**Background**

A group of public water utilities is replacing the dosing units in its online analysers under a framework tender. Each analyser needs a programmable syringe pump, mounted in its panel, with a changeover valve that connects the syringe to an inlet or an outlet tube. Technicians from several contractors will maintain the pumps, so fittings must follow open standards. The need is 1,200 pumps a year.

**Goals**

- Stroke of 60 mm, with interchangeable syringes from 50 µL to 25 mL. The pump is delivered with a 5 mL syringe.
- Liquid pressure up to 6.8 bar: with the 25 mL syringe at up to 20 mm/s, and with the 5 mL syringe at up to 60 mm/s.
- At least 5,000 increments over the stroke. Doses of a tenth of a syringe repeat within 0.5 %.
- The valve changes from one tube to the other in 300 ms at most.
- The pump reports a plunger drive that has fallen 0.1 mm behind its command.
- Syringe and valve can be changed from the front, with the pump in its panel.
- A leaking valve shows at the front and doesn't drain into the drive.

**Constraints**

- The panel offers four M4 fixings on 54.5 x 244 mm centres. Neighbouring units limit the pump to 75 mm in width and 280 mm in height.
- Depth behind the panel's front plane is 130 mm at most; nothing stands more than 40 mm in front of it.
- Mass is 2.5 kg at most.
- Supply is 24 V DC, 30 W at most. Supply and serial data (RS485) share one 15-pin D-sub connector at the rear.
- Tubes are 3.2 mm across, with 1/4-28 flat-bottom fittings; the syringes screw into the same kind of port.
- Liquids are water, aqueous reagents, and dilute acids and alkalis. No metal may touch them.
- The pump works indoors, day and night, in a cabinet with no access from behind.

**Design reasoning**

**What the liquid asks of the drive**

A 25 mL syringe with a 60 mm stroke has a piston area of 417 mm². At 0.68 MPa the liquid pushes back with 283 N. I allow about 100 N for seal friction, so the plunger needs 380 N. The 5 mL syringe, with a 10.3 mm bore, needs 57 N for the liquid and about 100 N in all.

A tenth of the stroke is 6 mm, and 0.5 % of that is 0.03 mm. Play therefore matters more than the length of a step.

**Wet parts in front, drive behind**

Front access puts valve and syringe before a faceplate, and motors, screw and electronics behind it. An arm reaches the plunger through a 12 x 90 mm slot. The plunger's axis then lies 35 mm in front of the screw's, and that offset shapes the guide.

| Choice | Option | Result |
|---|---|---|
| Plunger motor | in line under the screw | its 55 mm raise 253 to about 308 mm; the limit is 280 |
| | beside the screw, with a belt | **chosen** |
| Screw | sliding, 4 mm lead, about 50 % efficient | 500 N x 4 mm / (2π x 0.5) = 0.64 N m; the motor gives 0.4 |
| | ball screw 8 x 4, about 85 % | 0.37 N m; **chosen** |
| Guide | two equal 10 mm rods | the second rod's 12 mm bush would reach x 25.5; the board lies at 24.5 |
| | one 10 mm rod and a 6 mm stay | **chosen** |
| Tube ports | radial, 120° apart | would cut 0.4 mm into the mounting sleeves |
| | 60° apart, drilled past the centre | 2.1 mm of wall; **chosen** |

**Thrust from motor to plunger**

The offset loads the guide bushes, 45 mm apart, with 380 x 35.5 / 45 = 300 N each. At a friction coefficient of 0.2 the nut must give 380 + 2 x 300 x 0.2 = 500 N. A NEMA 23 stepper, 55 mm long, runs at 0.4 N m, which makes 0.4 x 2π x 0.85 / 0.004 = 530 N through a 1:1 belt. At a crawl 0.7 N m make 930 N.

- **Belt:** 3GT, 6 mm wide, on 20-tooth pulleys. It pulls 0.4 / 0.00955 = 42 N running and 73 N at a stall.
- **Screw bearings:** a matched, preloaded angular-contact pair, clamped by a retainer, leaves no end play. A floating bearing steadies the top end.
- **Resolution:** 400 half steps a turn and a 4 mm lead give 0.01 mm.
- **Speed:** 60 mm/s is 900 rpm. There the 30 W supply leaves an estimated 0.2 N m, or 267 N at the nut. The 5 mL syringe needs about 130 N.

**Living with the offset**

The carriage hangs on the 10 mm rod. The stay takes the screw's torque: 0.37 N m over 33 mm is 11 N.

Rod bending and bush play tilt the carriage by nearly 2 mrad. A rigidly held nut would force that tilt into the screw. The nut therefore sits in a steel gimbal with two crossed pairs of solid hinges, which have no play. Each pair carries 500 N on two webs of 1.2 x 1.75 mm: 119 MPa before bending.

The arm is 10 x 10 mm. Where its upper haunch begins, 380 N x 17.5 mm / 151 mm³ gives 44 MPa. Dispensing pulls the top; even with a 6 mm radius there, the notch at the root raises this to an estimated 80 MPa. The 2.5 mm wall under the lock screw's seat comes to an estimated 90 MPa.

The bushes' 0.03 mm of play lets the arm rock by a few hundredths at each reversal, as much as the whole dose allowance. The controller therefore overruns each fill and returns before it dispenses.

**A valve that pulls off forward**

A PTFE taper plug turns in a PPSU body. A 44 N spring on the 8° taper presses 136 mm² of seat with 44 / (136 x sin 8°) = 2.3 MPa without friction, and an estimated 1.4 with a coefficient of 0.1, against 0.68 in the liquid. Turning it takes 44 / sin 8° x 0.1 x 3.1 mm = 0.1 N m. A 42 mm NEMA 23 motor drives it directly with 0.35 N m. At 720°/s, with ramps of 83 ms, 120° take 250 ms.

The stem's tongue slips into a slotted coupler, so two M4 screws free the whole valve. Steel sleeves carry their clamp past the plastic. A weep hole opens under the spacer, in front of the plate.

**Keeping metal off the liquid**

A PTFE insert lines the syringe's steel cap, and a PTFE washer seals the cap in its port. The plunger has a PTFE cap with six lips; an O-ring behind them takes up wear. A lock screw with a 5 mm plain shank joins plunger and arm.

**Pieces, materials, processes**

At 1,200 a year, bar, sheet and general tooling suit these pieces, whose seats need machining anyway.

| Pieces | Material | Process and what it asks |
|---|---|---|
| Faceplate, base, top block, carriage | aluminium 6061-T6 | milled, anodised; inside corners of 3.5 or 4.5 mm on the frame, related seats in one set-up |
| Guide and stay rods | hardened shaft steel | sawn; spigots turned and ground, with run-outs |
| Gimbal | 42CrMo4, 38 HRC | turned, reamed, slit |
| Retainer, flag, discs, motor plate | stainless 304 | laser-cut; seats finished by machining |
| Posts, coupler, stem, cap, lock screw | stainless 303 | turned |
| Plunger rod | stainless 316 | turned, eye reamed |
| Encoder hub; valve spacer | aluminium 6061-T6 | turned; one flat milled on the spacer |
| Valve body | PPSU | turned, flats milled, drilled; conical seat last |
| Drip ledge | PPSU | milled strip, glued on |
| Guard | PC, 2 mm sheet | routed, hot-bent; floor and roof bonded in |
| Core, seal, insert, collar | PTFE | turned |
| Valve sleeves; spring | stainless 304 | parted from tube; coiled |
| Control board | FR4 | etched, reflowed |

Motors, ball screw, bearings, bushes, belt, pulleys, glass tube, fittings and optical barriers are bought.

**No moving cable**

The board stands along the mechanism's right side. Its four optical barriers read the screw's disc, the home flag and the valve's disc directly. Only the two motors have leads, and neither moves. The screw's 25 vanes give 100 counts a turn, or 0.04 mm.

**Building and servicing**

1. Press the rods into the base; lower carriage and screw; add bearings, retainer, top block and encoder.
2. Fit the faceplate, with its drip ledge glued on. Run the carriage down and tighten the gimbal through two open retainer holes, so the screw centres it.
3. Fit belt and plunger motor; tension the belt by sliding the motor in its slots.
4. Add valve motor, board, valve and syringe. Tighten the valve only once the syringe has lined it up, then add the tubes and the guard.

In service, let off the liquid's pressure and cut the power before the guard comes off; the lock screw and the syringe's thread then free the syringe. The drive needs the pump out of its panel.

**Check against the brief**

- Stroke: met, 61 mm between stops.
- Syringe range: to be tested; only the 5 mL syringe is designed here, and the others must be drawn first.
- 6.8 bar with 25 mL at 20 mm/s: 500 of 530 N by calculation; to be tested. Full pressure at 60 mm/s is out of reach.
- 6.8 bar with 5 mL at 60 mm/s: to be tested, with twice the force needed.
- Increments: met, 6,000.
- Dose repeatability: to be tested.
- Valve change: 250 ms calculated; to be tested.
- Lost motion: 0.04 mm a count; to be tested. The encoder sees the screw, not the plunger.
- Front service: met; the guard's four screws are undone from the front too.
- Leak shown at the front: to be tested. The weep hole is in front, but the open slot lies below it and would let drops in. A ledge above the slot, 24 mm long and sloping by 20°, leads them aside. It stands out 4.5 mm, which leaves 1 mm to a 25 mL syringe with a glass of 27 mm. The guard's floor stops 4 mm short of the plate, so the drops run out there. Drops on the syringe itself run past the ledge to the arm; whether they creep back through the slot is to be tested too.
- Fixings, tubes and connector: met. Passing the rear feet, which reach 4.5 mm below the lower fixings, through the panel's opening: to be tested, once the buyer has given the opening's size.
- Width and height: met without the tubes, 64.5 of 75 and 253 of 280 mm.
- Depth behind the panel's front: the faceplate lies on the panel, so 114 - 3 = 111 of 130 mm, met without the host's plug. A straight plug needs more than the 19 mm left; the buyer must say whether it counts.
- Depth in front: missed, 39 + 3 = 42 mm with the guard, against 40. The guard must become 2 mm shallower, which still leaves 2.5 mm to a glass of 27 mm and 1 mm to a cap of 30 mm.
- Mass: met, about 2.3 kg, of which the guard is 0.06.
- 30 W and RS485: to be tested, including electrostatic discharge.
- Liquids: no metal lies in the flow path, met; what weeps past the core can reach the steel stem and spring, and what passes the plunger's lips wets its steel rod. Does the ban on metal cover such leakage too? The buyer must say; stem, spring, its washer, the spacer, the plunger rod, the lock screw, the arm and the faceplate's front would then need a coating, and the stem's must be tested for wear in its bush. PPSU bears the aqueous reagents asked for but fewer solvents than a fluoropolymer.
- Day-and-night duty: to be tested, for seal wear, motor heat and the arm's fatigue. Filling pulls it the other way with up to 140 N, so its root goes from 80 to -30 MPa with each dose, which equals 55 / (1 - 25 / 310) = 60 MPa alternating; 6061-T6 bears about 95 when polished, but less when anodised.
- Volume: suited to 1,200 a year; not costed.

Weak spots:

- 380 N at 19 mm tip the valve with 7.2 N m. With M3 screws its lower edge would start to lift at an estimated 5.8. At equal stress the M4 screws clamp 8.78 / 5.03 = 1.75 times as hard, so lift starts at 10 N m; this joint still needs a test with the largest syringe. Their sleeves make the valve body 30 mm wide, with flats at the ports so that cap and nuts reach their seats. A stall at a crawl would bring 930 x 380 / 500 = 707 N, or 13.4 N m, so the controller lowers the current there until the motor gives 0.4 N m: 530 x 380 / 500 = 403 N, or 7.7 N m.
- Nothing mechanical limits thrust on small syringes; the controller sets the current to the syringe fitted. A wrong setting can burst the glass and spray acid, so a clear, screwed-on guard covers syringe, arm and slot; how it holds a burst is to be tested. Alkali attacks its PC in time: leaks must be wiped off, and a crazed guard replaced.
- There is no brake, so pressure can push a large plunger back when power is off; the guard, whose gaps are 4 mm at most, keeps fingers from the arm then too.

design.py (build123d, millimetres) builds the pieces and their assembly, and ends with product, the parts list, where each made piece names the folder of its shop programs. Its other words: bodies: what moves as one, the first standing still; joins: how the copies of a body hold; joints: a tree, each at 0 in the pose drawn; stops: copies that meet at the end of a range; couples: gears, screws, belts and cables; cables: drawn only; order: each copy with the way it comes from, and how far; show: about six seconds of the product at work; stands: false if it is held, hung or bolted down; mounted: what a wall, door or bench holds; in_place: wound, tied or threaded where it sits; yearly: how many are made in a year; spec: the ratings, loads, sizes and flows of such a product; drives: what moves each axis; tools: tool points with their payload; unit: two parts of one bought reducer or screw. Part 1 of 3:

FILE: design.py
"""Panel-mounted syringe pump, 60 mm stroke, with a three-port rotary valve and a 5 mL syringe."""

import functools
import math

from build123d import *


# The frame's pieces share one datum: x = 0 is the middle of the faceplate, y = 0 its front face.

# Holes and fits
PITCH = {2: 0.4, 2.5: 0.45, 3: 0.5, 4: 0.7, 6: 1}  # ISO metric coarse
CLEAR = {2: 2.4, 2.5: 2.9, 3: 3.4, 4: 4.5}  # ISO 273 medium
FLAT_HEAD, HEAD_SUNK = 2.24, 0.1  # an ISO 10642 head in diameters, and how far it lies under the face
COUNTERSINK = {d: FLAT_HEAD * d + 2 * HEAD_SUNK for d in (2.5, 3)}
LEAD_IN = 0.4
PILOT_PLAY = 0.03  # of a turned pilot in its reamed or bored seat
M4_RELIEF = (3, 1.5)  # diameter and width of the groove behind a turned thread
KNURL_DEPTH = 0.2
CORNER_R = 3.5  # milled inside corners
UNF_D, UNF_PITCH, UNF_CORE = 6.35, 0.907, 5.5  # 1/4-28 UNF flat-bottom port

# Stepper motors, NEMA 23
MOTOR_SIDE, MOTOR_CORNER_R, MOTOR_HOLES, MOTOR_HOLE_D = 56.4, 4.5, 47.14, 4.5
MOTOR_PILOT_D, MOTOR_PILOT_H, MOTOR_FLANGE_T = 38.1, 1.6, 5
MOTOR_WAIST, FRONT_BELL_H, REAR_BELL_H = 37.4, 10, 11
PLUNGER_MOTOR_L, VALVE_MOTOR_L = 55, 42
SHAFT_D, SHAFT_L, SHAFT_FLAT, SHAFT_FLAT_L = 6.35, 21, 2.65, 15
ROTOR_D, LEAD_BUSH_H = 34, 2.5
TOOTHED_T = 0.8  # the washer on each nut of the plunger motor

# Faceplate
PLATE_W, PLATE_H, PLATE_T = 64.5, 253, 3
MOUNT_D, MOUNT_X, MOUNT_Z = 4.5, 54.5, 244
MOUNT_HOLES = [(sx * MOUNT_X / 2, (PLATE_H + sz * MOUNT_Z) / 2) for sx in (-1, 1) for sz in (-1, 1)]
SLOT_W, SLOT_L, SLOT_Z = 12, 90, 83
VALVE_Z = 215
FRAME_X = 29.5  # half the width of base and ribs
RIB_W, RIB_Y = 8, 12
RIB_TOP = 243.5
LUG_W, LUG_H, LUG_Y = 12, 10, 17
BRIDGE_H, PILOT_D = 20, 14  # cross rib behind the valve
RIB_RELIEF_Y, RIB_RELIEF_H = 7, 15  # room for the encoder

# Drip ledge and guard
LEDGE_L, LEDGE_T, LEDGE_Y, LEDGE_Z, LEDGE_SLOPE = 24, 3, 4.5, 138, 20  # stands out as far as the largest syringe allows
GUARD_X, GUARD_Y, GUARD_FOOT_X, GUARD_T, GUARD_BEND = 20, 39, 32, 2, 2  # leaves room for a syringe 34 across
GUARD_Z, GUARD_TOP, GUARD_DRAIN, GUARD_NOTCH = 32, 204, 4, (24, 27)  # the valve stands in the notch
GUARD_SCREWS = [(x, z) for x in (-26, 28) for z in (62, 180)]  # into the left rib, and past the board's edge on the right

# Base
FOOT_H, BASE_TOP, BASE_END = 12, 24, 114
FOOT_W, FOOT_L = 7, 15
BLOCK_TOP, BLOCK_EAR_Y, BLOCK_BEVEL = 40, 24, 2
FRAME_GAP = 0.3  # the base touches the faceplate with its ears only
BLOCK_X = FRAME_X - FRAME_GAP
BASE_FRONT, BLOCK_BACK = PLATE_T + FRAME_GAP, 28.5
FIX_X = FRAME_X - RIB_W / 2
FIX_Z, DOWEL_Z, DOWEL_D, DOWEL_L = 35, 28, 3, 10
DOWEL_PRESS, DOWEL_SLIP = (2.98, 6, 7), (3.02, 5, 6)  # reamer, reamed depth, drilled depth
DOWEL_SLOT = (0.6, 3.1)  # travel and width; the second dowel only clocks the base
BEARING_BOTTOM, BEARING_NIP = 22, 0.4  # the outer rings stand proud, so the retainer always bears on them
POCKET_X, POCKET_Y, POCKET_TOP, POCKET_R = 24, 29, BEARING_BOTTOM + BEARING_NIP, 4.5
CHANNEL_W, CHANNEL_TOP = 28, 19  # belt way
TENSION, PILOT_SLOT_W, HEAD_SLOT_W, HEAD_SLOT_TOP = 2, 38.3, 8, 17  # the motor slides to tension the belt
TAB_L, TAB_TOP, TAB_W = 10, 33, 7  # carries the board's tail

# Ball screw 8 x 4 and its bearings
SCREW_X, SCREW_Y, SCREW_D, SCREW_LEAD, BALL_D = 6, 16, 8, 4, 1.6
THREAD_TOP, JOURNAL_D, NECK_D, PULLEY_SEAT_D, COLLAR_D, COLLAR_H = 153, 6, 7, 5, 9.5, 3
END_FLAT = 0.5
LOCKNUT_PITCH = 0.75  # M6 fine: the nut's bore, 5.19 at the least, passes the pulley's seat
BALL_NUT_D, BALL_NUT_L, NOSE_D, NOSE_PITCH, NOSE_L = 16.5, 23, 14, 1, 8
NUT_SLOT = (2.5, 2)  # width and depth, for a tubular key
# The fixed end is a matched angular-contact pair, face to face: clamped, it has 20 N of preload and no play, and it bears 1040 N either way.
BEARING_706, BEARING_686 = (6, 17, 6, 9.9), (6, 13, 5, 8.2)  # bore, outside, width, inner ring
BEARING_TOP = BEARING_BOTTOM + 2 * BEARING_706[2]
LIP_D, TOP_LIP_D, TOP_SEAT_H = 14.5, 11, 5.5  # the top bearing floats in its seat
RETAINER_SIZE, RETAINER_R, RETAINER_T = (25, 25.4), 3, 4
RETAINER_Z = BEARING_BOTTOM - RETAINER_T

# Gimbal: two crossed pairs of solid hinges round the ball nut's middle pass thrust and torque without play, and let it follow the screw
GIMBAL_D, GIMBAL_BORE, GIMBAL_FLANGE_T, GIMBAL_EAR_D = 20.5, 17, 4, 5
GIMBAL_SEAT = BALL_NUT_L + 0.5
GIMBAL_H = GIMBAL_SEAT + NOSE_L
HINGES, HINGE_T, HINGE_HOLE_D, HINGE_SLIT = ((7, 0), (17, 90)), 1.2, 3, 1  # height and turn of each pair; its web, the holes beside it, the slits
HINGE_HOLE_Y = (HINGE_T + HINGE_HOLE_D) / 2
GIMBAL_BOLT_R, GIMBAL_TURN = 11.5, -50
GIMBAL_SCREWS = [(s * GIMBAL_BOLT_R * math.cos(math.radians(GIMBAL_TURN)), s * GIMBAL_BOLT_R * math.sin(math.radians(GIMBAL_TURN))) for s in (1, -1)]
RETAINER_HOLES = [(s * x, y) for s in (1, -1) for x, y in GIMBAL_SCREWS]  # drilled through: a key reaches the gimbal's screws by the first two

# Belt drive, 3GT x 6: it pulls 42 N running and 73 N at a stall, and bears 120 N
BELT_PITCH, BELT_TEETH, BELT_W, BELT_BACK, BELT_TOOTH, BELT_TOOTH_W = 3, 49, 6, 1.26, 1.14, 1.7
PULLEY_TEETH, PULLEY_OD, PULLEY_FLANGE_D, PULLEY_HUB_D = 20, 18.34, 22, 15
PULLEY_HUB_H, PULLEY_FACE, PULLEY_FLANGE_T = 5.5, 7, 1
PULLEY_Z = BASE_TOP - SHAFT_L  # flush with the ends of both shafts
PULLEY_H, PULLEY_SET_Z = PULLEY_HUB_H + PULLEY_FACE + 2 * PULLEY_FLANGE_T, PULLEY_HUB_H / 2
BELT_Z = PULLEY_Z + PULLEY_HUB_H + PULLEY_FLANGE_T + (PULLEY_FACE - BELT_W) / 2
BELT_CENTRES = (BELT_TEETH - PULLEY_TEETH) * BELT_PITCH / 2
MOTOR_Y = SCREW_Y + math.sqrt(BELT_CENTRES**2 - SCREW_X**2)

# Guide and carriage; the carriage's z = 0 is the lock screw's axis
STROKE, OVERTRAVEL, HOME_Z, DRAWN = 60, 1, 106, 43
EYE_Z = HOME_Z - DRAWN
GUIDE_X, GUIDE_D = -13, 10
SPIGOT_D, SPIGOT_GRIP, SPIGOT_PLAY, SPIGOT_L, TOP_SPIGOT_L = 8, 0.025, 0.03, 16, 13  # ground
SPIGOT_RELIEF, SPIGOT_RELIEF_W = 0.4, 1  # run-out for the wheel, off the diameter and along it
BUSH_OD, BUSH_L, BUSH_PLAY, BUSH_GRIP = 12, 10, 0.03, 0.045  # ISO 3547 wrapped bush, pressed in, on an h6 rod
STAY_X, STAY_Y, STAY_D = 19.5, 20, 6  # a second rod keeps the carriage from turning
STAY_SPIGOT_D, STAY_SPIGOT_L, STAY_TOP_L, STAY_GAP = 4, 12, 5, 0.5  # its upper shoulder stays under the top block
STAY_TOP_SEAT = (STAY_SPIGOT_D, 5.5, 6.1)  # reamer, reamed depth, drilled depth
STAY_BUSH_OD, STAY_BUSH_L, STAY_BUSH_PLAY, STAY_BUSH_SEAT, STAY_WAY_D = 7, 6, 0.04, 7, 6.8
CARRIAGE_BOTTOM = BLOCK_TOP - (HOME_Z - STROKE - OVERTRAVEL)
CARRIAGE_TOP, COLUMN_W = 12, 16
CARRIAGE_FRONT, CARRIAGE_BACK, CARRIAGE_RIGHT = 4.5, 29, 16
WING_FRONT, WING_RIGHT = RIB_Y + 1, 24  # reaches behind the rib to the second rod
SCREW_WAY_D, HEAD_ROOM_D, HEAD_ROOM_TOP = 11, 6, 0  # for the ball screw, and for the heads of the gimbal's screws
ARM_W, ARM_TOP, ARM_END, ARM_R = 10, 5, -17.5, 2
ARM_BOTTOM = CARRIAGE_BOTTOM  # flush with the carriage: the wall under the lock screw's seat carries the dispensing thrust
HAUNCH_R, FLANK_R = 6, 2  # the arm's root: a haunch on top, where dispensing pulls, and what the slot allows at the sides
FLANK_TOP = CARRIAGE_TOP + ARM_R
FLAG_X, FLAG_HOLES, FLAG_RIM, FLAG_T, FLAG_W, FLAG_TOP = 21.5, (-1, 7.5), 2.5, 0.5, 6, 21
FLAG_LEAD = 2  # the beam is cut this far under the top of the stroke; zero is set in steps from there

# Top block and screw encoder
TOP_Z, TOP_H, TOP_FRONT, TOP_BACK, TOP_FIX_Z = 157, 14, 6, 25, 167
DISC_T, DISC_PLAY, ENCODER_Z, ENCODER_R, ENCODER_ROOT_R, ENCODER_VANES = 0.5, 0.15, 179, 12.3, 9, 25
ENCODER_GAP = 3 / 8  # of the pitch: a barrier switches on before its slit is half open, so narrow gaps give it an even signal
HUB_D, HUB_NOSE_D, HUB_NOSE_H, HUB_SPIGOT_D, HUB_SPIGOT_H, HUB_SET_Z = 13, 8, 0.8, 9, 2, 4.3
HUB_SEAT = ENCODER_Z - DISC_T / 2 - TOP_Z - TOP_H
GUIDE_L = TOP_Z - BLOCK_TOP
STAY_L = GUIDE_L - STAY_GAP
COLUMN_TOP = TOP_Z - HOME_Z  # the carriage's column stops on the top block
SCREW_TOP = TOP_Z + TOP_H + HUB_SEAT + HUB_SPIGOT_H

# Valve drive
POST_D, POST_L, POST_AF, POST_FLAT_L = 9, 19, 8, 12
POST_STUD_L = 10
POST_PILOT, POST_SPIGOT = (5, 2), (6, 1.8)  # seat and length; they centre the motor plate on the valve's axis
POST_SEAT = (POST_PILOT[0], 2.5, 3.1)  # reamer, reamed depth, drilled depth
MOTOR_PLATE_T, PLATE_SCREWS, PLATE_BORE = 2, (47, 30), MOTOR_PILOT_D + PILOT_PLAY
MOTOR_PLATE_Y = LUG_Y + POST_L
VALVE_MOTOR_Y = MOTOR_PLATE_Y + MOTOR_PLATE_T
POSTS = [(sx * MOTOR_HOLES / 2, VALVE_Z + sz * MOTOR_HOLES / 2) for sx, sz in ((1, 1), (-1, 1), (-1, -1))]
FREE_CORNER = (MOTOR_HOLES / 2, VALVE_Z - MOTOR_HOLES / 2)  # the board passes here in place of a post
PLATE_SEATS = [(x, z - VALVE_Z) for x, z in POSTS]
PLATE_HOLES = [(sx * PLATE_SCREWS[0] / 2, sy * PLATE_SCREWS[1] / 2) for sx in (-1, 1) for sy in (-1, 1)]
COUPLER_Y, COUPLER_L, COUPLER_D, COUPLER_BORE_L = 30, 22, 10, 13.5
COUPLER_FLANGE_D, COUPLER_FLANGE_H = 20, 7.5
DISC_SCREWS = [(7, 0), (-8, 0)]  # unequal, so that the index lies one way only
DRIVE_SLOT_W, DRIVE_SLOT_H, TONGUE_T, KEY_T = 2, 5, 1.75, 2  # the tongue's play takes up what the pilots leave
DRIVE_OFFSET = 1  # both slots lie beside the axis, so that core, stem and coupler fit one way only
VALVE_DISC_R, WINDOW_R, WINDOW_L, WINDOW_W, INDEX_W = 19.5, 15.8, 4, 1.2, 4

# Valve; its z runs forward from the body's rear face
VALVE_D, VALVE_L, SPACER_T, VALVE_SCREWS, VALVE_EDGE = 30, 20, 5, 22, 0.5
PORT_FLAT = 14  # from the valve's axis to the flat at each port, so that cap and nuts reach their seats
SLEEVE_D, SLEEVE_BORE, SLEEVE_GRIP = 5.5, 4.5, 0.02  # steel sleeves take the clamp of the two screws past the plastic
VALVE_BOLT_R, CASE_ANGLES, VALVE_DOWEL_ANGLE = 10.5, (60, 240), 140
*CASE_SCREWS, VALVE_DOWEL = [(VALVE_BOLT_R * math.cos(math.radians(a)), VALVE_BOLT_R * math.sin(math.radians(a))) for a in (*CASE_ANGLES, VALVE_DOWEL_ANGLE)]
VALVE_DOWEL_L, VALVE_DOWEL_SEAT = 20, (DOWEL_SLIP[0], 3.5, 4.5)  # passes the spacer and aims the body's syringe port
PORT_Z, PORT_LEAN, STATION = 14, 30, 120
PORT_FLOOR, PASSAGE_D = 5.5, 1.2  # along a port, from abreast of the valve's axis
PORT_RELIEF_D, PORT_RELIEF, PORT_TAP_END = 6.5, (6.7, 8.3), 6.9  # the tap's whole lead ends in this groove, and a nut keeps 0.8 of travel
SEAT_D, SEAT_TAPER, SEAT_END, CHAMBER_D, CHAMBER_L = 6, 8, 18, 13, 10
PORT_OFFSET = SEAT_D / 2 * math.sin(math.radians(STATION / 2 - PORT_LEAN))
BEDDING, MOUTH_W, MOUTH_DEPTH = 1, 1.5, 1.2  # the core's mouths are longer by what it can bed in, so the ports stay fully open
CORE_START, CORE_HEAD_D, CORE_HEAD_H, CORE_END, CORE_SLOT_H = 5.5, 10, 3.5, SEAT_END - BEDDING, 2.5
STEM_D, STEM_FLANGE_D, STEM_FLANGE_T, STEM_L, STEM_KEY_H = 4.96, 9.5, 1.5, 21.5, 2.2
SPRING_POCKET_D, SPRING_POCKET_Z, SPACER_SPIGOT_H, SPACER_PILOT_H, WEEP_D = 10.5, -8, 4, 6, 3
STEM_BUSH_SEAT = 6
STEM_BUSH = (5.02, STEM_BUSH_SEAT + 0.04, 3, 10, 0.5)  # bore, outside, sleeve, flange, flange thickness
SPRING_D, SPRING_WIRE, SPRING_COILS, SPRING_FREE = 9, 1.2, 3.5, 14.5
SPRING_Z = SPRING_POCKET_Z + STEM_BUSH[4] + 1
SPRING_L = CORE_START - STEM_FLANGE_T - SPRING_Z
SYRINGE_Y = -SPACER_T - PORT_Z

# Fittings and tubes
FITTING_D, FITTING_START, FITTING_HEAD, FITTING_END = 6.6, PORT_FLOOR + 2, 14.5, 26
FERRULE_D, FERRULE_TIP_D, FERRULE_L = 5.2, 3.7, 4
TUBE_D, TUBE_BORE = 3.2, 1.6
INLET_PATH = [(-27.5, 250), (-57, 262), (-87, 260), (-120, 234), (-140, 180), (-131, 127)]
OUTLET_PATH = [(23, 249.5), (56.5, 267.5), (93, 251), (117.5, 201), (122, 173), (120, 147)]

# Syringe, 5 mL
BORE_D, GLASS_D, GLASS_L = 10.3, 14, 83
CAP_D, CAP_H, CAP_TOP, CAP_KNURLS = 16.5, 6, 200.2, 36
CAP_ROOF, CAP_PLAY = 1, 0.2
PORT_WASHER, WASHER_SQUEEZE = (1.6, 5.6, 0.38), 0.04  # bore, outside, thickness; snug in the port, which keeps it from spreading
CAP_TIP_D, CAP_RELIEF_W, CAP_THREAD_TOP = 5.2, 1.5, 7
CAP_NOSE_L = VALVE_Z - PORT_FLOOR - PORT_WASHER[2] + WASHER_SQUEEZE - CAP_TOP
INSERT_FLANGE_D = 13.8
INSERT_STEM_D, INSERT_FLANGE_T, INSERT_PLUG_L = 3, 1, 3
GLASS_TOP = CAP_TOP - CAP_ROOF - INSERT_FLANGE_T
TIP_HOME, TIP_SLOPE = 197, 30
TIP_GAP = 0.3  # left over the plunger when the carriage is on its stop
INSERT_TOP, INSERT_APEX = CAP_TOP + CAP_NOSE_L - GLASS_TOP, TIP_HOME + TIP_GAP - GLASS_TOP
INSERT_MOUTH_D = PASSAGE_D + 2 * (INSERT_APEX + INSERT_PLUG_L) / math.tan(math.radians(TIP_SLOPE))
SEAL_L, SEAL_ROOT_D, SEAL_RIBS, SEAL_RIB_PITCH, SEAL_RIB_W, SEAL_GRIP = 12.5, 9.8, 6, 1, 0.4, 0.08
PLUNGER_D, PLUNGER_FOOT, EYE_D, EYE_FLAT = 7.5, 4.5, 5, 2.3
EYE_CONE_D = 5.7  # the lock screw's cone seats here
ARM_SEAT = (EYE_D, 8.5, 9.1)  # reamer, reamed depth, drilled depth
PLUNGER_SHOULDER = TIP_HOME - SEAL_L - HOME_Z
PLUNGER_EDGE = 0.2
PLUNGER_TIP_D, PLUNGER_TIP_L, TIP_GRIP, NOSE_ANGLE = 8.3, 9.6, 0.08, 118  # the seal's bore ends in a drill's point, which the rod's head fills
# The O-ring, squeezed by 23%, spreads the seal's 0.5 wall: the lips over it follow 0.035 of wear at once, 0.09 as it creeps, and press with 1.7 MPa when their own grip is gone.
SEAL_BORE, SEAL_CORD, PLUNGER_GROOVE_D, PLUNGER_GROOVE_W, PLUNGER_GROOVE_Z = 8.8, 1.5, 6.5, 1.9, 8.2
HEAD_D, HEAD_Z, BARBS, BARB_L, BARB_LAND = 8.7, 4.6, (1.2, 2.9), 0.9, 0.2  # the head's shoulder and two barbs share the filling stroke's 51 N at 4 MPa
SEAL_UNDERCUTS = [*[(z, z + 1) for z in BARBS], (HEAD_Z, PLUNGER_TIP_L)]  # for barbs and head
GLAND_FLANGE_T, GLAND_L = 1.2, 5
GLAND_BORE, GLAND_PLAY, GLAND_GROOVE_D, GROOVE_W = 7.8, 0.1, 8.8, 1.4  # the groove takes an O-ring of 1 mm cord
KNOB_D, KNOB_H, KNOB_DOME_H, KNOB_KNURLS = 6.5, 7.7, 1.5, 24
KNOB_DOME_R = ((KNOB_D / 2) ** 2 + KNOB_DOME_H**2) / (2 * KNOB_DOME_H)
KNOB_PIN_D, KNOB_PIN_L, KNOB_SHANK_L = EYE_D - 0.02, 11.5, 19
KNOB_CONE = [(KNOB_PIN_D, (KNOB_PIN_D - EYE_CONE_D) / 2), (KNOB_D, (KNOB_D - EYE_CONE_D) / 2)]  # diameter and height over the rod's flat

# Control board; its x is the frame's y, its y the frame's z, its top faces outward
BOARD_X, BOARD_T, BOARD_FRONT, BOARD_BACK = 24.5, 1.6, 3.5, 108
BOARD_TOP, BOARD_SHOULDER, BOARD_NECK, BOARD_BOTTOM = 224, 183, 32.5, 44
NOTCH_TOP, NOTCH_BACK, NOTCH_STEP, TAIL_FRONT, TAIL_BOTTOM = 81, 83, 38, 96, 24.5
BOARD_SCREWS = [(7.5, 162), (7.5, 48.5), (104, 28.5)]
BOARD_SPARE_HOLE, BOARD_HOLE_D = (104, 178.5), 3.5
FORK_L, FORK_W, FORK_H, FORK_GAP, FORK_FLOOR, FORK_BEAM, FORK_PINS = 13, 6, 11, 5, 3, 8.7, (10, 2.54)  # ITR9608
BEAM_X = BOARD_X - FORK_BEAM
QUADRATURE = (BEAM_X - SCREW_X) * math.tan(math.radians(2.75 * 360 / ENCODER_VANES / 2))
FORKS = {  # y, z and turn of each light barrier
    "encoder A": (SCREW_Y - QUADRATURE, ENCODER_Z, 90),
    "encoder B": (SCREW_Y + QUADRATURE, ENCODER_Z, 90),
    "home": (CARRIAGE_BACK + FLAG_T + 1, HOME_Z + FLAG_TOP - FLAG_LEAD, 0),  # set back to clear the gimbal and the second rod
    "valve": (COUPLER_Y - COUPLER_FLANGE_H - DISC_T / 2, VALVE_Z, 0),
}
HEADERS = {"plunger": (101, 58), "valve": (31, 150)}  # each near a screw, which takes the push on its plug
DRIVERS = {"plunger": (44, 94), "valve": (44, 169)}
SINK_SIZE, SINK_FINS, SINK_FIN_T, SINK_FLOOR = (14, 9, 5), 5, 0.8, 1.5
PROGRAM_PADS = [(95, 165 + (k - 1.5) * 2.54) for k in range(4)]
HEADER_PITCH, HEADER_SIZE, PLUG_TOP = 2.5, (12.4, 5.75, 7), 9.8  # JST XH
DSUB_Z, DSUB_PITCH, DSUB_ROWS, DSUB_EARS, DSUB_EAR_D = 91, 2.77, (7.78, 4.94), 33.3, 3.2  # DA-15
DSUB_PINS = [((k - (n - 1) / 2) * DSUB_PITCH, row) for n, row in zip((8, 7), DSUB_ROWS) for k in range(n)]

RIGHT_RIB_X = BOARD_X - RIB_W
TOP_FIX_X = (-FIX_X, BOARD_X - RIB_W / 2)

# Tapped holes: thread depth, drill depth
RIB_TAP, LUG_TAP, RETAINER_TAP, CASE_TAP = (9, 10.3), (11.5, 13.5), (7.5, BLOCK_TOP - POCKET_TOP), (6.2, 7.5)
POST_TAP, ARM_TAP, FLAG_TAP, DISC_TAP = (12.5, 15), (16.5, 19), (4.2, 4.9), (4.5, 5.7)

BOTTOM = (Align.CENTER, Align.CENTER, Align.MIN)
TOP = (Align.CENTER, Align.CENTER, Align.MAX)


def seat_radius(z):
    """The valve's conical seat."""
    return SEAT_D / 2 + (PORT_Z - z) * math.tan(math.radians(SEAT_TAPER))


def tip_drop(r):
    """How far the plunger's cone lies under its flat tip."""
    return (r - PASSAGE_D / 2) * math.tan(math.radians(TIP_SLOPE))


def nose_height(r):
    """The cone of the plunger rod's head, over the seal's rear face."""
    return PLUNGER_TIP_L + (PLUNGER_TIP_D / 2 - r) / math.tan(math.radians(NOSE_ANGLE / 2))


def drill_point(d):
    return d / 2 / math.tan(math.radians(70))


def half_section(*points):
    """A turned outline, as (radius, z)."""
    with BuildSketch(Plane.XZ) as outline:
        with BuildLine():
            Polyline(*points, close=True)
        make_face()
    return outline.sketch


class Turned(BasePartObject):
    """A half section revolved about the z axis of each active location."""

    def __init__(self, *points, mode=Mode.ADD):
        with BuildPart(mode=Mode.PRIVATE) as body:
            revolve(half_section(*points), Axis.Z)
        super().__init__(body.part, mode=mode)


class TappedHole(Turned):
    """A countersunk thread at its major diameter, in a blind drilled hole or right through."""

    def __init__(self, d, thread, drilled=None):
        r, core = d / 2, d - PITCH[d]
        floor = [(core / 2, -thread), (core / 2, -drilled), (0, -drilled - drill_point(core))] if drilled else [(0, -thread)]
        super().__init__((0, 0), (r + 0.2, 0), (r, -0.2), (r, -thread), *floor, mode=Mode.SUBTRACT)


class Seat(Turned):
    """A reamed or bored hole with a lead-in; a blind one ends in its drilled pilot."""

    def __init__(self, d, depth, drilled=None):
        r, pilot = d / 2, d - 0.2
        floor = [(pilot / 2, -depth), (pilot / 2, -drilled), (0, -drilled - drill_point(pilot))] if drilled else [(0, -depth)]
        super().__init__((0, 0), (r + LEAD_IN, 0), (r, -LEAD_IN), (r, -depth), *floor, mode=Mode.SUBTRACT)


class Span(BaseSketchObject):
    """A rectangle between given edges."""

    def __init__(self, x0, x1, y0, y1, mode=Mode.ADD):
        super().__init__(Face.make_rect(abs(x1 - x0), abs(y1 - y0), Plane(((x0 + x1) / 2, (y0 + y1) / 2, 0))), mode=mode)


class Knurl(BasePartObject):
    """The grooves of a straight knurl, between two heights."""

    def __init__(self, d, count, z0, z1):
        with BuildPart(mode=Mode.PRIVATE) as grooves:
            with BuildSketch(Plane.XY.offset(z0)), PolarLocations(d / 2, count):
                RegularPolygon(KNURL_DEPTH, 4)
            extrude(amount=z1 - z0)
        super().__init__(grooves.part, mode=Mode.SUBTRACT)


def facing(direction, *points):
    """Locations whose z axes point that way."""
    return [Plane(point, z_dir=direction).location for point in points]


def corners(sketch, inside=True):
    """The square corners at which the outline of an open sketch turns inward, or outward."""
    def filled(v):
        return sum(face.is_inside(Vector(v) + Vector(a, b)) for face in sketch.faces() for a in (-0.1, 0.1) for b in (-0.1, 0.1))
    return [v for v in sketch.vertices() if filled(v) == (3 if inside else 1)]


FRONT, BACK, RIGHT, LEFT, UP, DOWN = (0, -1, 0), (0, 1, 0), (1, 0, 0), (-1, 0, 0), (0, 0, 1), (0, 0, -1)


# ---------------------------------------------------------------- frame

def slot_outline():
    with BuildSketch() as slot, Locations((0, SLOT_Z)):
        SlotOverall(SLOT_L, SLOT_W, rotation=90)
    return slot.sketch


def lug_outline():
    with BuildSketch() as lugs:
        for x, z in POSTS:
            side = math.copysign(1, x)
            Span(side * (FRAME_X - LUG_W), side * FRAME_X, round(z * 2) / 2 - LUG_H / 2, round(z * 2) / 2 + LUG_H / 2)
    return lugs.sketch


def rib_outline():
    """Two uprights and the bridge behind the valve; the right one steps inward to clear the board."""
    with BuildSketch() as ribs:
        Span(-FRAME_X, RIB_W - FRAME_X, BASE_TOP + FRAME_GAP, RIB_TOP)
        Span(FRAME_X - RIB_W, FRAME_X, BASE_TOP + FRAME_GAP, BLOCK_TOP)
        Span(FRAME_X - RIB_W, BOARD_X, BLOCK_TOP, BOARD_BOTTOM)
        Span(RIGHT_RIB_X, BOARD_X, BOARD_BOTTOM, RIB_TOP)
        Span(RIB_W - FRAME_X, RIGHT_RIB_X, VALVE_Z - BRIDGE_H / 2, VALVE_Z + BRIDGE_H / 2)
        add(lug_outline())
        fillet(corners(ribs), CORNER_R)
    return ribs.sketch


def make_faceplate():
    with BuildPart() as plate:
        with BuildSketch(Plane.XZ):
            Span(-PLATE_W / 2, PLATE_W / 2, 0, PLATE_H)
            with Locations(MOUNT_HOLES):
                Circle(MOUNT_D / 2, mode=Mode.SUBTRACT)
            add(slot_outline(), mode=Mode.SUBTRACT)
        extrude(amount=-PLATE_T)
        for outline, height in ((rib_outline(), RIB_Y), (lug_outline(), LUG_Y)):
            with BuildSketch(Plane.XZ):
                add(outline)
            extrude(amount=-height)
        with BuildSketch(Plane.XZ.offset(-RIB_RELIEF_Y)):
            Span(0, FRAME_X, ENCODER_Z - RIB_RELIEF_H / 2, ENCODER_Z + RIB_RELIEF_H / 2)
        extrude(amount=RIB_RELIEF_Y - RIB_Y, mode=Mode.SUBTRACT)
        with Locations(facing(FRONT, (0, 0, VALVE_Z))):
            Seat(PILOT_D, RIB_Y)
        with Locations(facing(FRONT, (VALVE_DOWEL[0], 0, VALVE_Z + VALVE_DOWEL[1]))):
            Seat(DOWEL_PRESS[0], RIB_Y)
        with Locations(facing(BACK, *[(s * VALVE_SCREWS / 2, RIB_Y, VALVE_Z) for s in (-1, 1)])):
            TappedHole(4, RIB_Y)
        with Locations(facing(FRONT, *[(x, 0, z) for x, z in GUARD_SCREWS])):
            TappedHole(3, RIB_Y)
        with Locations(facing(BACK, *[(s * FIX_X, RIB_Y, FIX_Z) for s in (-1, 1)], *[(x, RIB_Y, TOP_FIX_Z) for x in TOP_FIX_X])):
            TappedHole(4, *RIB_TAP)
        with Locations(facing(BACK, *[(s * FIX_X, RIB_Y, DOWEL_Z) for s in (-1, 1)])):
            Seat(*DOWEL_PRESS)
        with Locations(facing(BACK, *[(x, LUG_Y, z) for x, z in POSTS])):
            Seat(*POST_SEAT)
            TappedHole(4, *LUG_TAP)
        with Locations(facing(RIGHT, *[(BOARD_X, y, z) for y, z in BOARD_SCREWS[:2]])):
            TappedHole(3, RIB_W)
    return plate.part


def block_outline():
    """The bearing block on the base: its ears lie on the faceplate's ribs."""
    waist = FRAME_X - RIB_W - CORNER_R
    with BuildSketch() as block:
        Span(-BLOCK_X, BLOCK_X, RIB_Y, BLOCK_EAR_Y)
        Span(-waist, waist, BASE_FRONT, BLOCK_BACK)
        fillet(corners(block), CORNER_R)
    return block.sketch


def tab_outline():
    with BuildSketch() as tab:
        Span(BOARD_X - TAB_W, BOARD_X, BOARD_SCREWS[2][0] - TAB_L / 2, BOARD_SCREWS[2][0] + TAB_L / 2)
    return tab.sketch


def feet_outline():
    with BuildSketch() as feet:
        for side in (-1, 1):
            Span(side * (FRAME_X - FOOT_W), side * FRAME_X, BASE_END - FOOT_L, BASE_END)
    return feet.sketch


def pocket_outline():
    """Room for retainer and locknut, open toward the faceplate."""
    with BuildSketch() as pocket:
        Span(-POCKET_X, POCKET_X, -2 * POCKET_R, POCKET_Y)
        fillet(pocket.vertices(), POCKET_R)
    return pocket.sketch


def channel_outline():
    with BuildSketch() as channel, Locations((SCREW_X / 2, (SCREW_Y + MOTOR_Y) / 2)):
        RectangleRounded(CHANNEL_W, MOTOR_Y - SCREW_Y, POCKET_R)
    return channel.sketch


def motor_slots(width, bolts=True):
    """Slots for the motor's four screws, or for its pilot."""
    with BuildSketch() as slots:
        with Locations((0, MOTOR_Y)), GridLocations(MOTOR_HOLES, MOTOR_HOLES, 1 + bolts, 1 + bolts):
            SlotCenterToCenter(TENSION, width, rotation=90)
    return slots.sketch


def dowel_slot():
    with BuildSketch() as slot, Locations((-FIX_X, DOWEL_Z)):
        SlotCenterToCenter(*DOWEL_SLOT)
    return slot.sketch


def make_base():
    with BuildPart() as base:
        with BuildSketch(Plane.XY.offset(FOOT_H)):
            Span(-FRAME_X, FRAME_X, BASE_FRONT, BASE_END)
        extrude(amount=BASE_TOP - FOOT_H)
        extrude(feet_outline(), FOOT_H, dir=UP)
        for outline, top in ((block_outline(), BLOCK_TOP), (tab_outline(), TAB_TOP)):
            with BuildSketch(Plane.XY.offset(BASE_TOP)):
                add(outline)
            extrude(amount=top - BASE_TOP)
        ends = base.edges().filter_by(Axis.Y).group_by(Axis.Z)[-1].sort_by(Axis.X)
        chamfer([ends[0], ends[-1]], BLOCK_BEVEL)
        extrude(pocket_outline(), POCKET_TOP, dir=UP, mode=Mode.SUBTRACT)
        extrude(channel_outline(), CHANNEL_TOP, dir=UP, mode=Mode.SUBTRACT)
        extrude(motor_slots(PILOT_SLOT_W, bolts=False), BASE_TOP, dir=UP, mode=Mode.SUBTRACT)
        extrude(motor_slots(CLEAR[4]), BASE_TOP, dir=UP, mode=Mode.SUBTRACT)
        extrude(motor_slots(HEAD_SLOT_W), HEAD_SLOT_TOP, dir=UP, mode=Mode.SUBTRACT)
        with Locations(facing(DOWN, (SCREW_X, SCREW_Y, POCKET_TOP))):
            Seat(BEARING_706[1], BEARING_TOP - POCKET_TOP)
            Hole(LIP_D / 2)
        with Locations(facing(DOWN, *[(SCREW_X + x, SCREW_Y + y, POCKET_TOP) for x, y in RETAINER_HOLES])):
            TappedHole(3, *RETAINER_TAP)
        with Locations((GUIDE_X, SCREW_Y, BLOCK_TOP)):
            Seat(SPIGOT_D, BLOCK_TOP - POCKET_TOP)
        with Locations((STAY_X, STAY_Y, BLOCK_TOP)):
            Seat(STAY_SPIGOT_D, BLOCK_TOP - POCKET_TOP)
        with Locations(facing(FRONT, *[(s * FIX_X, RIB_Y, FIX_Z) for s in (-1, 1)])):
            Hole(CLEAR[4] / 2, BLOCK_EAR_Y - RIB_Y)
        with Locations(facing(FRONT, (FIX_X, RIB_Y, DOWEL_Z))):
            Seat(*DOWEL_SLIP)
        with BuildSketch(Plane.XZ.offset(-RIB_Y)):
            add(dowel_slot())
        extrude(amount=-DOWEL_SLIP[1], mode=Mode.SUBTRACT)
        chamfer(base.edges(Select.LAST).group_by(Axis.Y)[0], LEAD_IN)
        with Locations(facing(RIGHT, (BOARD_X, *BOARD_SCREWS[2]))):
            TappedHole(3, TAB_W)
    return base.part


def top_block_outline():
    with BuildSketch() as block:
        Span(-FRAME_X, BOARD_X - 0.5, RIB_Y, TOP_BACK)
        Span(RIB_W + CORNER_R - FRAME_X, RIGHT_RIB_X - CORNER_R, TOP_FRONT, RIB_Y)
        fillet(corners(block), CORNER_R)
    return block.sketch


def make_top_block():
    """Holds the upper ends of both rods and of the ball screw"""
    with BuildPart() as block:
        extrude(top_block_outline(), TOP_H, dir=UP)
        with Locations((SCREW_X, SCREW_Y, TOP_H)):
            Seat(BEARING_686[1], TOP_SEAT_H)
            Hole(TOP_LIP_D / 2)
        with Locations(facing(DOWN, (GUIDE_X, SCREW_Y, 0))):
            Seat(SPIGOT_D, TOP_H)
        with Locations(facing(DOWN, (STAY_X, STAY_Y, 0))):
            Seat(*STAY_TOP_SEAT)
        with Locations(facing(BACK, *[(x, TOP_BACK, TOP_FIX_Z - TOP_Z) for x in TOP_FIX_X])):
            Hole(CLEAR[4] / 2, TOP_BACK - RIB_Y)
    return block.part


def make_drip_ledge():
    """Glued on above the slot, it leads what drips from the valve aside"""
    with BuildPart() as ledge:
        Box(LEDGE_L, LEDGE_T, LEDGE_Y, align=BOTTOM)
    return ledge.part


def guard_outline(inset):
    """One face of the guard's bent sheet: the outer at 0, the inner at the sheet's thickness."""
    x, foot = GUARD_X - inset, inset - GUARD_T
    with BuildSketch() as outline:
        Span(-x, x, inset - GUARD_Y, foot)
        Span(-GUARD_FOOT_X, GUARD_FOOT_X, foot, GUARD_T)
        fillet(corners(outline), GUARD_BEND + inset)
        fillet(outline.vertices().group_by(Axis.Y)[0], GUARD_BEND + GUARD_T - inset)
    return outline.sketch


def make_guard():
    """Bent from clear sheet, with floor and roof bonded in. Both stop short of the faceplate, so a leak runs out below"""
    height = GUARD_TOP - GUARD_Z
    with BuildPart() as guard:
        extrude(guard_outline(0), height, dir=UP)
        extrude(guard_outline(GUARD_T), height, dir=UP, mode=Mode.SUBTRACT)
        for z in (0, height - GUARD_T):
            with BuildSketch(Plane.XY.offset(z)):
                Span(GUARD_T - GUARD_X, GUARD_X - GUARD_T, GUARD_T - GUARD_Y, -GUARD_DRAIN)
            extrude(amount=GUARD_T)
        with Locations((0, 0, height)):
            Box(GUARD_NOTCH[0], 2 * GUARD_NOTCH[1], 2 * GUARD_T, mode=Mode.SUBTRACT)
        with Locations(facing(FRONT, *[(x, -GUARD_T, z - GUARD_Z) for x, z in GUARD_SCREWS])):
            Hole(CLEAR[3] / 2, GUARD_T)
    return guard.part


# ---------------------------------------------------------------- plunger drive

def retainer_outline():
    with BuildSketch() as outline:
        RectangleRounded(*RETAINER_SIZE, RETAINER_R)
        Circle(LIP_D / 2, mode=Mode.SUBTRACT)
    return outline.sketch


def make_retainer():
    """Clamps the outer rings of the bearing pair with 2000 N, twice the stall's thrust, and is bent by 100 MPa"""
    with BuildPart() as retainer:
        extrude(retainer_outline(), RETAINER_T, dir=UP)
        with Locations(facing(DOWN, *[(x, y, 0) for x, y in RETAINER_HOLES])):
            CounterSinkHole(CLEAR[3] / 2, COUNTERSINK[3] / 2, counter_sink_angle=90)
    return retainer.part


def shouldered_rod(d, length, spigot, lower, upper):
    """Ground shafting with a press spigot at its foot and a slip spigot at its head."""
    with BuildPart() as rod:
        Cylinder(d / 2, length, align=BOTTOM)
        chamfer(rod.edges().filter_by(GeomType.CIRCLE), 0.3)
        Cylinder((spigot + SPIGOT_GRIP) / 2, lower, align=TOP)
        with Locations((0, 0, length)):
            Cylinder((spigot - SPIGOT_PLAY) / 2, upper, align=BOTTOM)
        rims = rod.edges().filter_by(GeomType.CIRCLE).sort_by(Axis.Z)
        chamfer([rims[0], rims[-1]], 0.5)
        with BuildSketch(Plane.XZ):
            for z in (-SPIGOT_RELIEF_W, length):
                Span((spigot - SPIGOT_RELIEF) / 2, d / 2, z, z + SPIGOT_RELIEF_W)
        revolve(axis=Axis.Z, mode=Mode.SUBTRACT)
    return rod.part


def make_guide_rod():
    """Pressed into the base; its upper shoulder carries the top block."""
    return shouldered_rod(GUIDE_D, GUIDE_L, SPIGOT_D, SPIGOT_L, TOP_SPIGOT_L)


def make_stay_rod():
    """Takes the ball screw's torque off the carriage with 10 N"""
    return shouldered_rod(STAY_D, STAY_L, STAY_SPIGOT_D, STAY_SPIGOT_L, STAY_TOP_L)


def carriage_outline(right):
    with BuildSketch() as body:
        Span(GUIDE_X - COLUMN_W / 2, right, CARRIAGE_BOTTOM, CARRIAGE_TOP)
        Span(GUIDE_X - COLUMN_W / 2, GUIDE_X + COLUMN_W / 2, CARRIAGE_TOP, COLUMN_TOP)
    return body.sketch


def arm_outline(top):
    with BuildSketch() as arm, Locations((0, (ARM_BOTTOM + top) / 2)):
        RectangleRounded(ARM_W, top - ARM_BOTTOM, ARM_R)
    return arm.sketch


def rooted_arm(outline, radius):
    """An arm on a patch of the carriage's front, with a fillet all round its root."""
    with BuildPart() as arm:
        with BuildSketch(Plane.XZ.offset(-CARRIAGE_FRONT)):
            Rectangle(3 * ARM_W, 2 * COLUMN_TOP)
        extrude(amount=-1)
        with BuildSketch(Plane.XZ.offset(-CARRIAGE_FRONT)):
            add(outline)
        extrude(amount=CARRIAGE_FRONT - ARM_END)
        fillet(arm.edges(Select.LAST).group_by(Axis.Y)[-1], radius)
    return arm.part


def head_room_outline():
    """Under the gimbal's screws; the front one's opens at the carriage's corner."""
    x, y, r = SCREW_X + GIMBAL_SCREWS[0][0], SCREW_Y + GIMBAL_SCREWS[0][1], HEAD_ROOM_D / 2
    with BuildSketch() as room:
        with Locations((SCREW_X, SCREW_Y)), Locations(GIMBAL_SCREWS):
            Circle(r)
        Span(x - r, x + r, y - r, y)
        Span(x, x + r, y, y + r)
    return room.sketch


def make_carriage():
    with BuildPart() as carriage:
        add(rooted_arm(arm_outline(ARM_TOP), HAUNCH_R))
        add(rooted_arm(arm_outline(FLANK_TOP), FLANK_R), mode=Mode.INTERSECT)
        with BuildSketch(Plane.XZ.offset(-CARRIAGE_BACK)) as body:
            add(carriage_outline(CARRIAGE_RIGHT))
        extrude(body.sketch, CARRIAGE_BACK - ARM_END, mode=Mode.INTERSECT)
        extrude(body.sketch, CARRIAGE_BACK - CARRIAGE_FRONT)
        with BuildSketch(Plane.XZ.offset(-CARRIAGE_BACK)):
            add(carriage_outline(WING_RIGHT))
        extrude(amount=CARRIAGE_BACK - WING_FRONT)
        with Locations((0, SYRINGE_Y, 0)):  # the plunger's eye lies in this cradle
            Cylinder(PLUNGER_D / 2, 2 * ARM_TOP, mode=Mode.SUBTRACT)
        with Locations(facing(FRONT, (0, ARM_END, 0))):  # the lock screw's plain shank bears in the seat, ahead of its thread
            Seat(*ARM_SEAT)
            TappedHole(4, *ARM_TAP)
        with Locations((GUIDE_X, SCREW_Y, COLUMN_TOP), *facing(DOWN, (GUIDE_X, SCREW_Y, CARRIAGE_BOTTOM))):
            Seat(BUSH_OD, COLUMN_TOP)
        with Locations((STAY_X, STAY_Y, CARRIAGE_TOP)):
            Seat(STAY_BUSH_OD, STAY_BUSH_SEAT)
            Hole(STAY_WAY_D / 2)
        with Locations((SCREW_X, SCREW_Y, CARRIAGE_TOP)):  # the gimbal floats on its screws until the ball screw has centred it
            Hole(SCREW_WAY_D / 2)
            with Locations(GIMBAL_SCREWS):
                Hole(CLEAR[2.5] / 2)
        with BuildSketch(Plane.XY.offset(HEAD_ROOM_TOP)):
            add(head_room_outline())
        extrude(amount=CARRIAGE_BOTTOM - HEAD_ROOM_TOP, mode=Mode.SUBTRACT)
        with Locations(facing(BACK, *[(FLAG_X, CARRIAGE_BACK, z) for z in FLAG_HOLES])):
            TappedHole(2, *FLAG_TAP)
    return carriage.part


def gimbal_flange_outline():
    """Two ears, joined to the sleeve by tangents."""
    sleeve, ear = GIMBAL_D / 2, GIMBAL_EAR_D / 2
    cos = (sleeve - ear) / GIMBAL_BOLT_R
    sin = math.sqrt(1 - cos**2)
    with BuildSketch() as flange:
        Circle(sleeve)
        with PolarLocations(GIMBAL_BOLT_R, 2):
            Circle(ear)
            Polygon((sleeve * cos - GIMBAL_BOLT_R, -sleeve * sin), (ear * cos, -ear * sin), (ear * cos, ear * sin), (sleeve * cos - GIMBAL_BOLT_R, sleeve * sin), align=None)
    return flange.sketch


def make_gimbal():
    """The ball nut hangs by its nose inside this sleeve; the lower hinges stand over the flange's screws"""
    with BuildPart() as gimbal:
        extrude(gimbal_flange_outline(), GIMBAL_FLANGE_T, dir=UP)
        Cylinder(GIMBAL_D / 2, GIMBAL_H, align=BOTTOM)
        chamfer(gimbal.edges().sort_by(Axis.Z)[-1], LEAD_IN)
        with Locations(facing(DOWN, (0, 0, 0))):
            Seat(GIMBAL_BORE, GIMBAL_SEAT)
        with Locations(facing(DOWN, (0, 0, GIMBAL_SEAT))):  # M14 x 1 for the ball nut
            Seat(NOSE_D, NOSE_L)
        with PolarLocations(GIMBAL_BOLT_R, 2):
            Cylinder(2.5 / 2, GIMBAL_FLANGE_T, align=BOTTOM, mode=Mode.SUBTRACT)
        for z, turn in HINGES:
            with BuildSketch(Plane.YZ.rotated((0, 0, turn))):
                for side in (-1, 1):
                    with Locations((side * HINGE_HOLE_Y, z)):
                        Circle(HINGE_HOLE_D / 2)
                    Span(side * HINGE_HOLE_Y, side * GIMBAL_D, z - HINGE_SLIT / 2, z + HINGE_SLIT / 2)
            extrude(amount=GIMBAL_D, both=True, mode=Mode.SUBTRACT)
    return gimbal.part


def make_home_flag():
    """Its blade cuts the home barrier's beam just under the top of the stroke"""
    with BuildPart() as flag:
        with BuildSketch() as blank:
            Span(BEAM_X - FLAG_W / 2, FLAG_X + FLAG_RIM, FLAG_HOLES[0] - FLAG_RIM, FLAG_HOLES[1] + FLAG_RIM)
            Span(BEAM_X - FLAG_W / 2, BEAM_X + FLAG_W / 2, FLAG_HOLES[1], FLAG_TOP)
            fillet(blank.vertices(), 1)
            with Locations([(FLAG_X, z) for z in FLAG_HOLES]):
                Circle(CLEAR[2] / 2, mode=Mode.SUBTRACT)
        extrude(amount=FLAG_T)
    return flag.part


def make_encoder_hub():
    """Bears on the top bearing's inner ring and carries the encoder disc"""
    with BuildPart() as hub:
        Cylinder(HUB_NOSE_D / 2, HUB_NOSE_H, align=BOTTOM)
        with Locations((0, 0, HUB_NOSE_H)):
            Cylinder(HUB_D / 2, HUB_SEAT - HUB_NOSE_H, align=BOTTOM)
        with Locations((0, 0, HUB_SEAT)):
            Cylinder((HUB_SPIGOT_D - DISC_PLAY) / 2, HUB_SPIGOT_H, align=BOTTOM)
        chamfer(hub.edges().sort_by(Axis.Z)[-1], 0.3)
        with Locations(facing(DOWN, (0, 0, 0))):
            Seat(JOURNAL_D, HUB_SEAT + HUB_SPIGOT_H)
        with Locations(facing(LEFT, (-HUB_D / 2, 0, HUB_SET_Z))):
            Hole(1.5, HUB_D / 2)
    return hub.part


def make_encoder_disc():
    """25 vanes and two barriers in quadrature give 100 counts a turn"""
    gap = ENCODER_GAP * 360 / ENCODER_VANES
    with BuildPart() as disc:
        with BuildSketch():
            Circle(ENCODER_R)
            with PolarLocations(0, ENCODER_VANES):
                reach = ENCODER_R + 1
                half = math.tan(math.radians(gap / 2))
                Polygon((0, 0), (reach, -reach * half), (reach, reach * half), align=None, mode=Mode.SUBTRACT)
            Circle(ENCODER_ROOT_R)
            Circle(HUB_SPIGOT_D / 2, mode=Mode.SUBTRACT)
        extrude(amount=DISC_T)
    return disc.part


# ---------------------------------------------------------------- valve drive

def make_post():
    """A pilot at one end sits in the faceplate, a spigot at the other in the motor plate."""
    pilot, spigot, neck = (POST_PILOT[0] - PILOT_PLAY) / 2, (POST_SPIGOT[0] - PILOT_PLAY) / 2, M4_RELIEF[0] / 2
    step, stud, top = -POST_PILOT[1], -POST_PILOT[1] - M4_RELIEF[1], POST_L + POST_SPIGOT[1]
    with BuildPart() as post:
        Cylinder(POST_D / 2, POST_L, align=BOTTOM)
        chamfer(post.edges().filter_by(GeomType.CIRCLE), 0.3)
        Turned((0, 0), (pilot, 0), (pilot, step + 0.3), (pilot - 0.3, step), (neck, step), (neck, stud), (2, stud), (2, 0.5 - POST_STUD_L), (1.5, -POST_STUD_L), (0, -POST_STUD_L))
        Turned((0, POST_L), (spigot, POST_L), (spigot, top - 0.3), (spigot - 0.3, top), (0, top))
        with BuildSketch():
            with GridLocations(0, POST_AF + 2, 1, 2):
                Rectangle(POST_D, 2)
        extrude(amount=POST_FLAT_L, mode=Mode.SUBTRACT)
        with Locations((0, 0, top)):
            TappedHole(4, *POST_TAP)
    return post.part


def motor_plate_outline(stock=0.0):
    """stock: what the blank keeps on the diameter of each seat."""
    with BuildSketch() as outline:
        RectangleRounded(MOTOR_SIDE, MOTOR_SIDE, MOTOR_CORNER_R)
        Circle((PLATE_BORE - stock) / 2, mode=Mode.SUBTRACT)
        with Locations(PLATE_SEATS):
            Circle((POST_SPIGOT[0] - stock) / 2, mode=Mode.SUBTRACT)
        with Locations((FREE_CORNER[0], FREE_CORNER[1] - VALVE_Z)):
            Circle(CLEAR[4] / 2, mode=Mode.SUBTRACT)
        with Locations(PLATE_HOLES):
            Circle(CLEAR[3] / 2, mode=Mode.SUBTRACT)
    return outline.sketch


def make_motor_plate():
    """Its bore takes the NEMA 23 pilot, its three seats the posts."""
    with BuildPart() as plate:
        extrude(motor_plate_outline(), MOTOR_PLATE_T, dir=UP)
    return plate.part

def make_coupler():
    """Sits on the motor shaft; its slot takes the valve stem's tongue"""
    with BuildPart() as coupler:
        Cylinder(COUPLER_FLANGE_D / 2, COUPLER_FLANGE_H, align=BOTTOM)
        chamfer(coupler.edges().filter_by(GeomType.CIRCLE), 0.3)
        Cylinder((COUPLER_D - DISC_PLAY) / 2, COUPLER_L, align=BOTTOM)
        chamfer(coupler.edges().sort_by(Axis.Z)[-1], 0.5)
        with Locations(facing(DOWN, (0, 0, 0))):
            Seat(SHAFT_D, COUPLER_BORE_L, COUPLER_BORE_L + 1)
        with BuildSketch(Plane.YZ.offset(-COUPLER_D / 2)), Locations((DRIVE_OFFSET, COUPLER_L)):
            Rectangle(DRIVE_SLOT_W, 2 * DRIVE_SLOT_H)
            RegularPolygon(DRIVE_SLOT_W / 2 + LEAD_IN, 4)
        extrude(amount=COUPLER_D, mode=Mode.SUBTRACT)
        with Locations((0, 0, COUPLER_FLANGE_H)), Locations(DISC_SCREWS):
            TappedHole(2, *DISC_TAP)
        with Locations(facing(BACK, (0, COUPLER_FLANGE_D / 2, COUPLER_FLANGE_H / 2))):
            Hole(1.5, COUPLER_FLANGE_D / 2)
    return coupler.part


def make_valve_disc():
    """One window for each station; the wide one is the index"""
    with BuildPart() as disc:
        with BuildSketch():
            Circle(VALVE_DISC_R)
            Circle(COUPLER_D / 2, mode=Mode.SUBTRACT)
            with Locations(DISC_SCREWS):
                Circle(CLEAR[2] / 2, mode=Mode.SUBTRACT)
            with PolarLocations(WINDOW_R, 3):
                RectangleRounded(WINDOW_L, WINDOW_W, 0.3, mode=Mode.SUBTRACT)
            with Locations((WINDOW_R, 0)):
                RectangleRounded(WINDOW_L, INDEX_W, 0.3, mode=Mode.SUBTRACT)
        extrude(amount=DISC_T)
    return disc.part


# ---------------------------------------------------------------- valve

def port_axis(side):
    """A port's foot and direction in the valve body: side -1 and 1 are the tubes, 0 is the syringe.
    The tube ports lean less than the stations, so their axes pass the centre and meet the seat 120 degrees apart."""
    if not side:
        return Vector(0, 0, PORT_Z), Vector(0, -1, 0)
    sin, cos = math.sin(math.radians(PORT_LEAN)), math.cos(math.radians(PORT_LEAN))
    return Vector(side * PORT_OFFSET * cos, -PORT_OFFSET * sin, PORT_Z), Vector(side * sin, cos, 0)


def make_valve_body():
    with BuildPart() as body:
        Cylinder(VALVE_D / 2, VALVE_L, align=BOTTOM)
        chamfer(body.edges().filter_by(GeomType.CIRCLE), VALVE_EDGE)
        with Locations(facing(DOWN, (0, 0, 0))):
            Seat(CHAMBER_D, CHAMBER_L)
        Turned((0, CHAMBER_L), (seat_radius(CHAMBER_L), CHAMBER_L), (seat_radius(SEAT_END), SEAT_END), (0, SEAT_END), mode=Mode.SUBTRACT)
        with Locations(facing(DOWN, *[(s * VALVE_SCREWS / 2, 0, 0) for s in (-1, 1)])):
            Seat(SLEEVE_D - SLEEVE_GRIP, VALVE_L)
        with Locations(facing(DOWN, (*VALVE_DOWEL, 0))):
            Seat(*VALVE_DOWEL_SEAT)
        with Locations(facing(DOWN, *[(x, y, 0) for x, y in CASE_SCREWS])):
            TappedHole(2.5, *CASE_TAP)
        for side in (-1, 0, 1):
            foot, way = port_axis(side)
            with Locations(facing(way, foot)):
                Turned((0, 0), (PASSAGE_D / 2, 0), (PASSAGE_D / 2, PORT_FLOOR), (UNF_CORE / 2, PORT_FLOOR), (UNF_CORE / 2, PORT_RELIEF[0]),
                       *[(PORT_RELIEF_D / 2, z) for z in PORT_RELIEF], (UNF_D / 2, PORT_RELIEF[1]), (UNF_D / 2, VALVE_D), (0, VALVE_D), mode=Mode.SUBTRACT)
            with Locations(facing(way, foot + way * PORT_FLAT)):
                Box(VALVE_D, VALVE_D, VALVE_D, align=BOTTOM, mode=Mode.SUBTRACT)
    return body.part


def make_valve_sleeve():
    """Stands between a mounting screw's head and the spacer"""
    with BuildPart() as sleeve:
        Cylinder(SLEEVE_D / 2, VALVE_L, align=BOTTOM)
        Hole(SLEEVE_BORE / 2)
    return sleeve.part


CORE_ANGLES = (270, 270 - STATION)
CORE_PASSAGES = [(math.cos(math.radians(a)), math.sin(math.radians(a)), 0) for a in CORE_ANGLES]


def make_valve_core():
    """A taper plug whose bent passage joins two neighbouring ports"""
    neck = CORE_START + CORE_HEAD_H
    with BuildPart() as core:
        Turned((0, CORE_START), (CORE_HEAD_D / 2, CORE_START), (CORE_HEAD_D / 2, neck), (seat_radius(neck), neck),
               (seat_radius(CORE_END - LEAD_IN), CORE_END - LEAD_IN), (seat_radius(CORE_END) - LEAD_IN, CORE_END), (0, CORE_END))
        with Locations((DRIVE_OFFSET, 0, CORE_START)):
            Box(DRIVE_SLOT_W, CORE_HEAD_D, CORE_SLOT_H, align=BOTTOM, mode=Mode.SUBTRACT)
        for way in CORE_PASSAGES:
            with Locations(facing(way, (0, 0, PORT_Z))):
                Turned((0, -0.4 - drill_point(PASSAGE_D)), (PASSAGE_D / 2, -0.4), (PASSAGE_D / 2, SEAT_D), (0, SEAT_D), mode=Mode.SUBTRACT)
            with BuildSketch(Plane((0, 0, PORT_Z - BEDDING / 2), x_dir=UP, z_dir=way).offset(SEAT_D / 2 - MOUTH_DEPTH)):
                SlotCenterToCenter(BEDDING, MOUTH_W)
            extrude(amount=SEAT_D / 2, mode=Mode.SUBTRACT)
    return core.part


def make_valve_stem():
    """A snug key at one end drives the core; a tongue at the other, square to it, slips into the coupler. Both lie off centre"""
    with BuildPart() as stem:
        Cylinder(STEM_D / 2, STEM_L, align=TOP)
        chamfer(stem.edges().sort_by(Axis.Z)[0], LEAD_IN)
        Cylinder(STEM_FLANGE_D / 2, STEM_FLANGE_T + STEM_KEY_H, align=BOTTOM)
        for z, height, thickness, turn in ((STEM_FLANGE_T, STEM_KEY_H, KEY_T, 0), (-STEM_L, DRIVE_SLOT_H, TONGUE_T, 90)):
            with BuildSketch(Plane.XY.offset(z)):
                Circle(STEM_FLANGE_D)
                with PolarLocations(DRIVE_OFFSET, 1, turn):
                    Rectangle(thickness, 2 * STEM_FLANGE_D, mode=Mode.SUBTRACT)
            extrude(amount=height, mode=Mode.SUBTRACT)
    return stem.part


def make_valve_spring():
    with BuildPart() as spring:
        Cylinder(SPRING_D / 2, SPRING_L, align=BOTTOM)
        Hole(SPRING_D / 2 - SPRING_WIRE)
    return spring.part


def make_valve_spacer():
    """Screwed to the body, it closes the valve as one unit and centres it in the faceplate.
    What weeps past the core runs out of its underside, in front of the plate"""
    with BuildPart() as spacer:
        Cylinder(VALVE_D / 2, SPACER_T, align=TOP)
        Cylinder((CHAMBER_D - PILOT_PLAY) / 2, SPACER_SPIGOT_H, align=BOTTOM)
        Cylinder((PILOT_D - PILOT_PLAY) / 2, SPACER_T + SPACER_PILOT_H, align=TOP)
        rims = spacer.edges().filter_by(GeomType.CIRCLE)
        chamfer(rims.group_by(Axis.Z)[0] + rims.group_by(Axis.Z)[-1] + rims.group_by(SortBy.RADIUS)[-1], 0.3)
        with Locations((0, 0, SPACER_SPIGOT_H)):
            Seat(SPRING_POCKET_D, SPACER_SPIGOT_H - SPRING_POCKET_Z)
        Hole(STEM_BUSH_SEAT / 2)
        with GridLocations(VALVE_SCREWS, 0, 2, 1):
            Hole(SLEEVE_BORE / 2)
        with Locations(VALVE_DOWEL):
            Hole(CLEAR[3] / 2)
        with Locations(facing(DOWN, *[(x, y, -SPACER_T) for x, y in CASE_SCREWS])):
            CounterSinkHole(CLEAR[2.5] / 2, COUNTERSINK[2.5] / 2, counter_sink_angle=90)
        with Locations(facing(FRONT, (0, 0, -SPACER_T / 2))):
            Cylinder(WEEP_D / 2, VALVE_D, align=BOTTOM, mode=Mode.SUBTRACT)
        with Locations(facing(FRONT, (0, -PORT_FLAT, 0))):  # room for a large syringe's cap
            Box(VALVE_D, VALVE_D, VALVE_D, align=BOTTOM, mode=Mode.SUBTRACT)
    return spacer.part
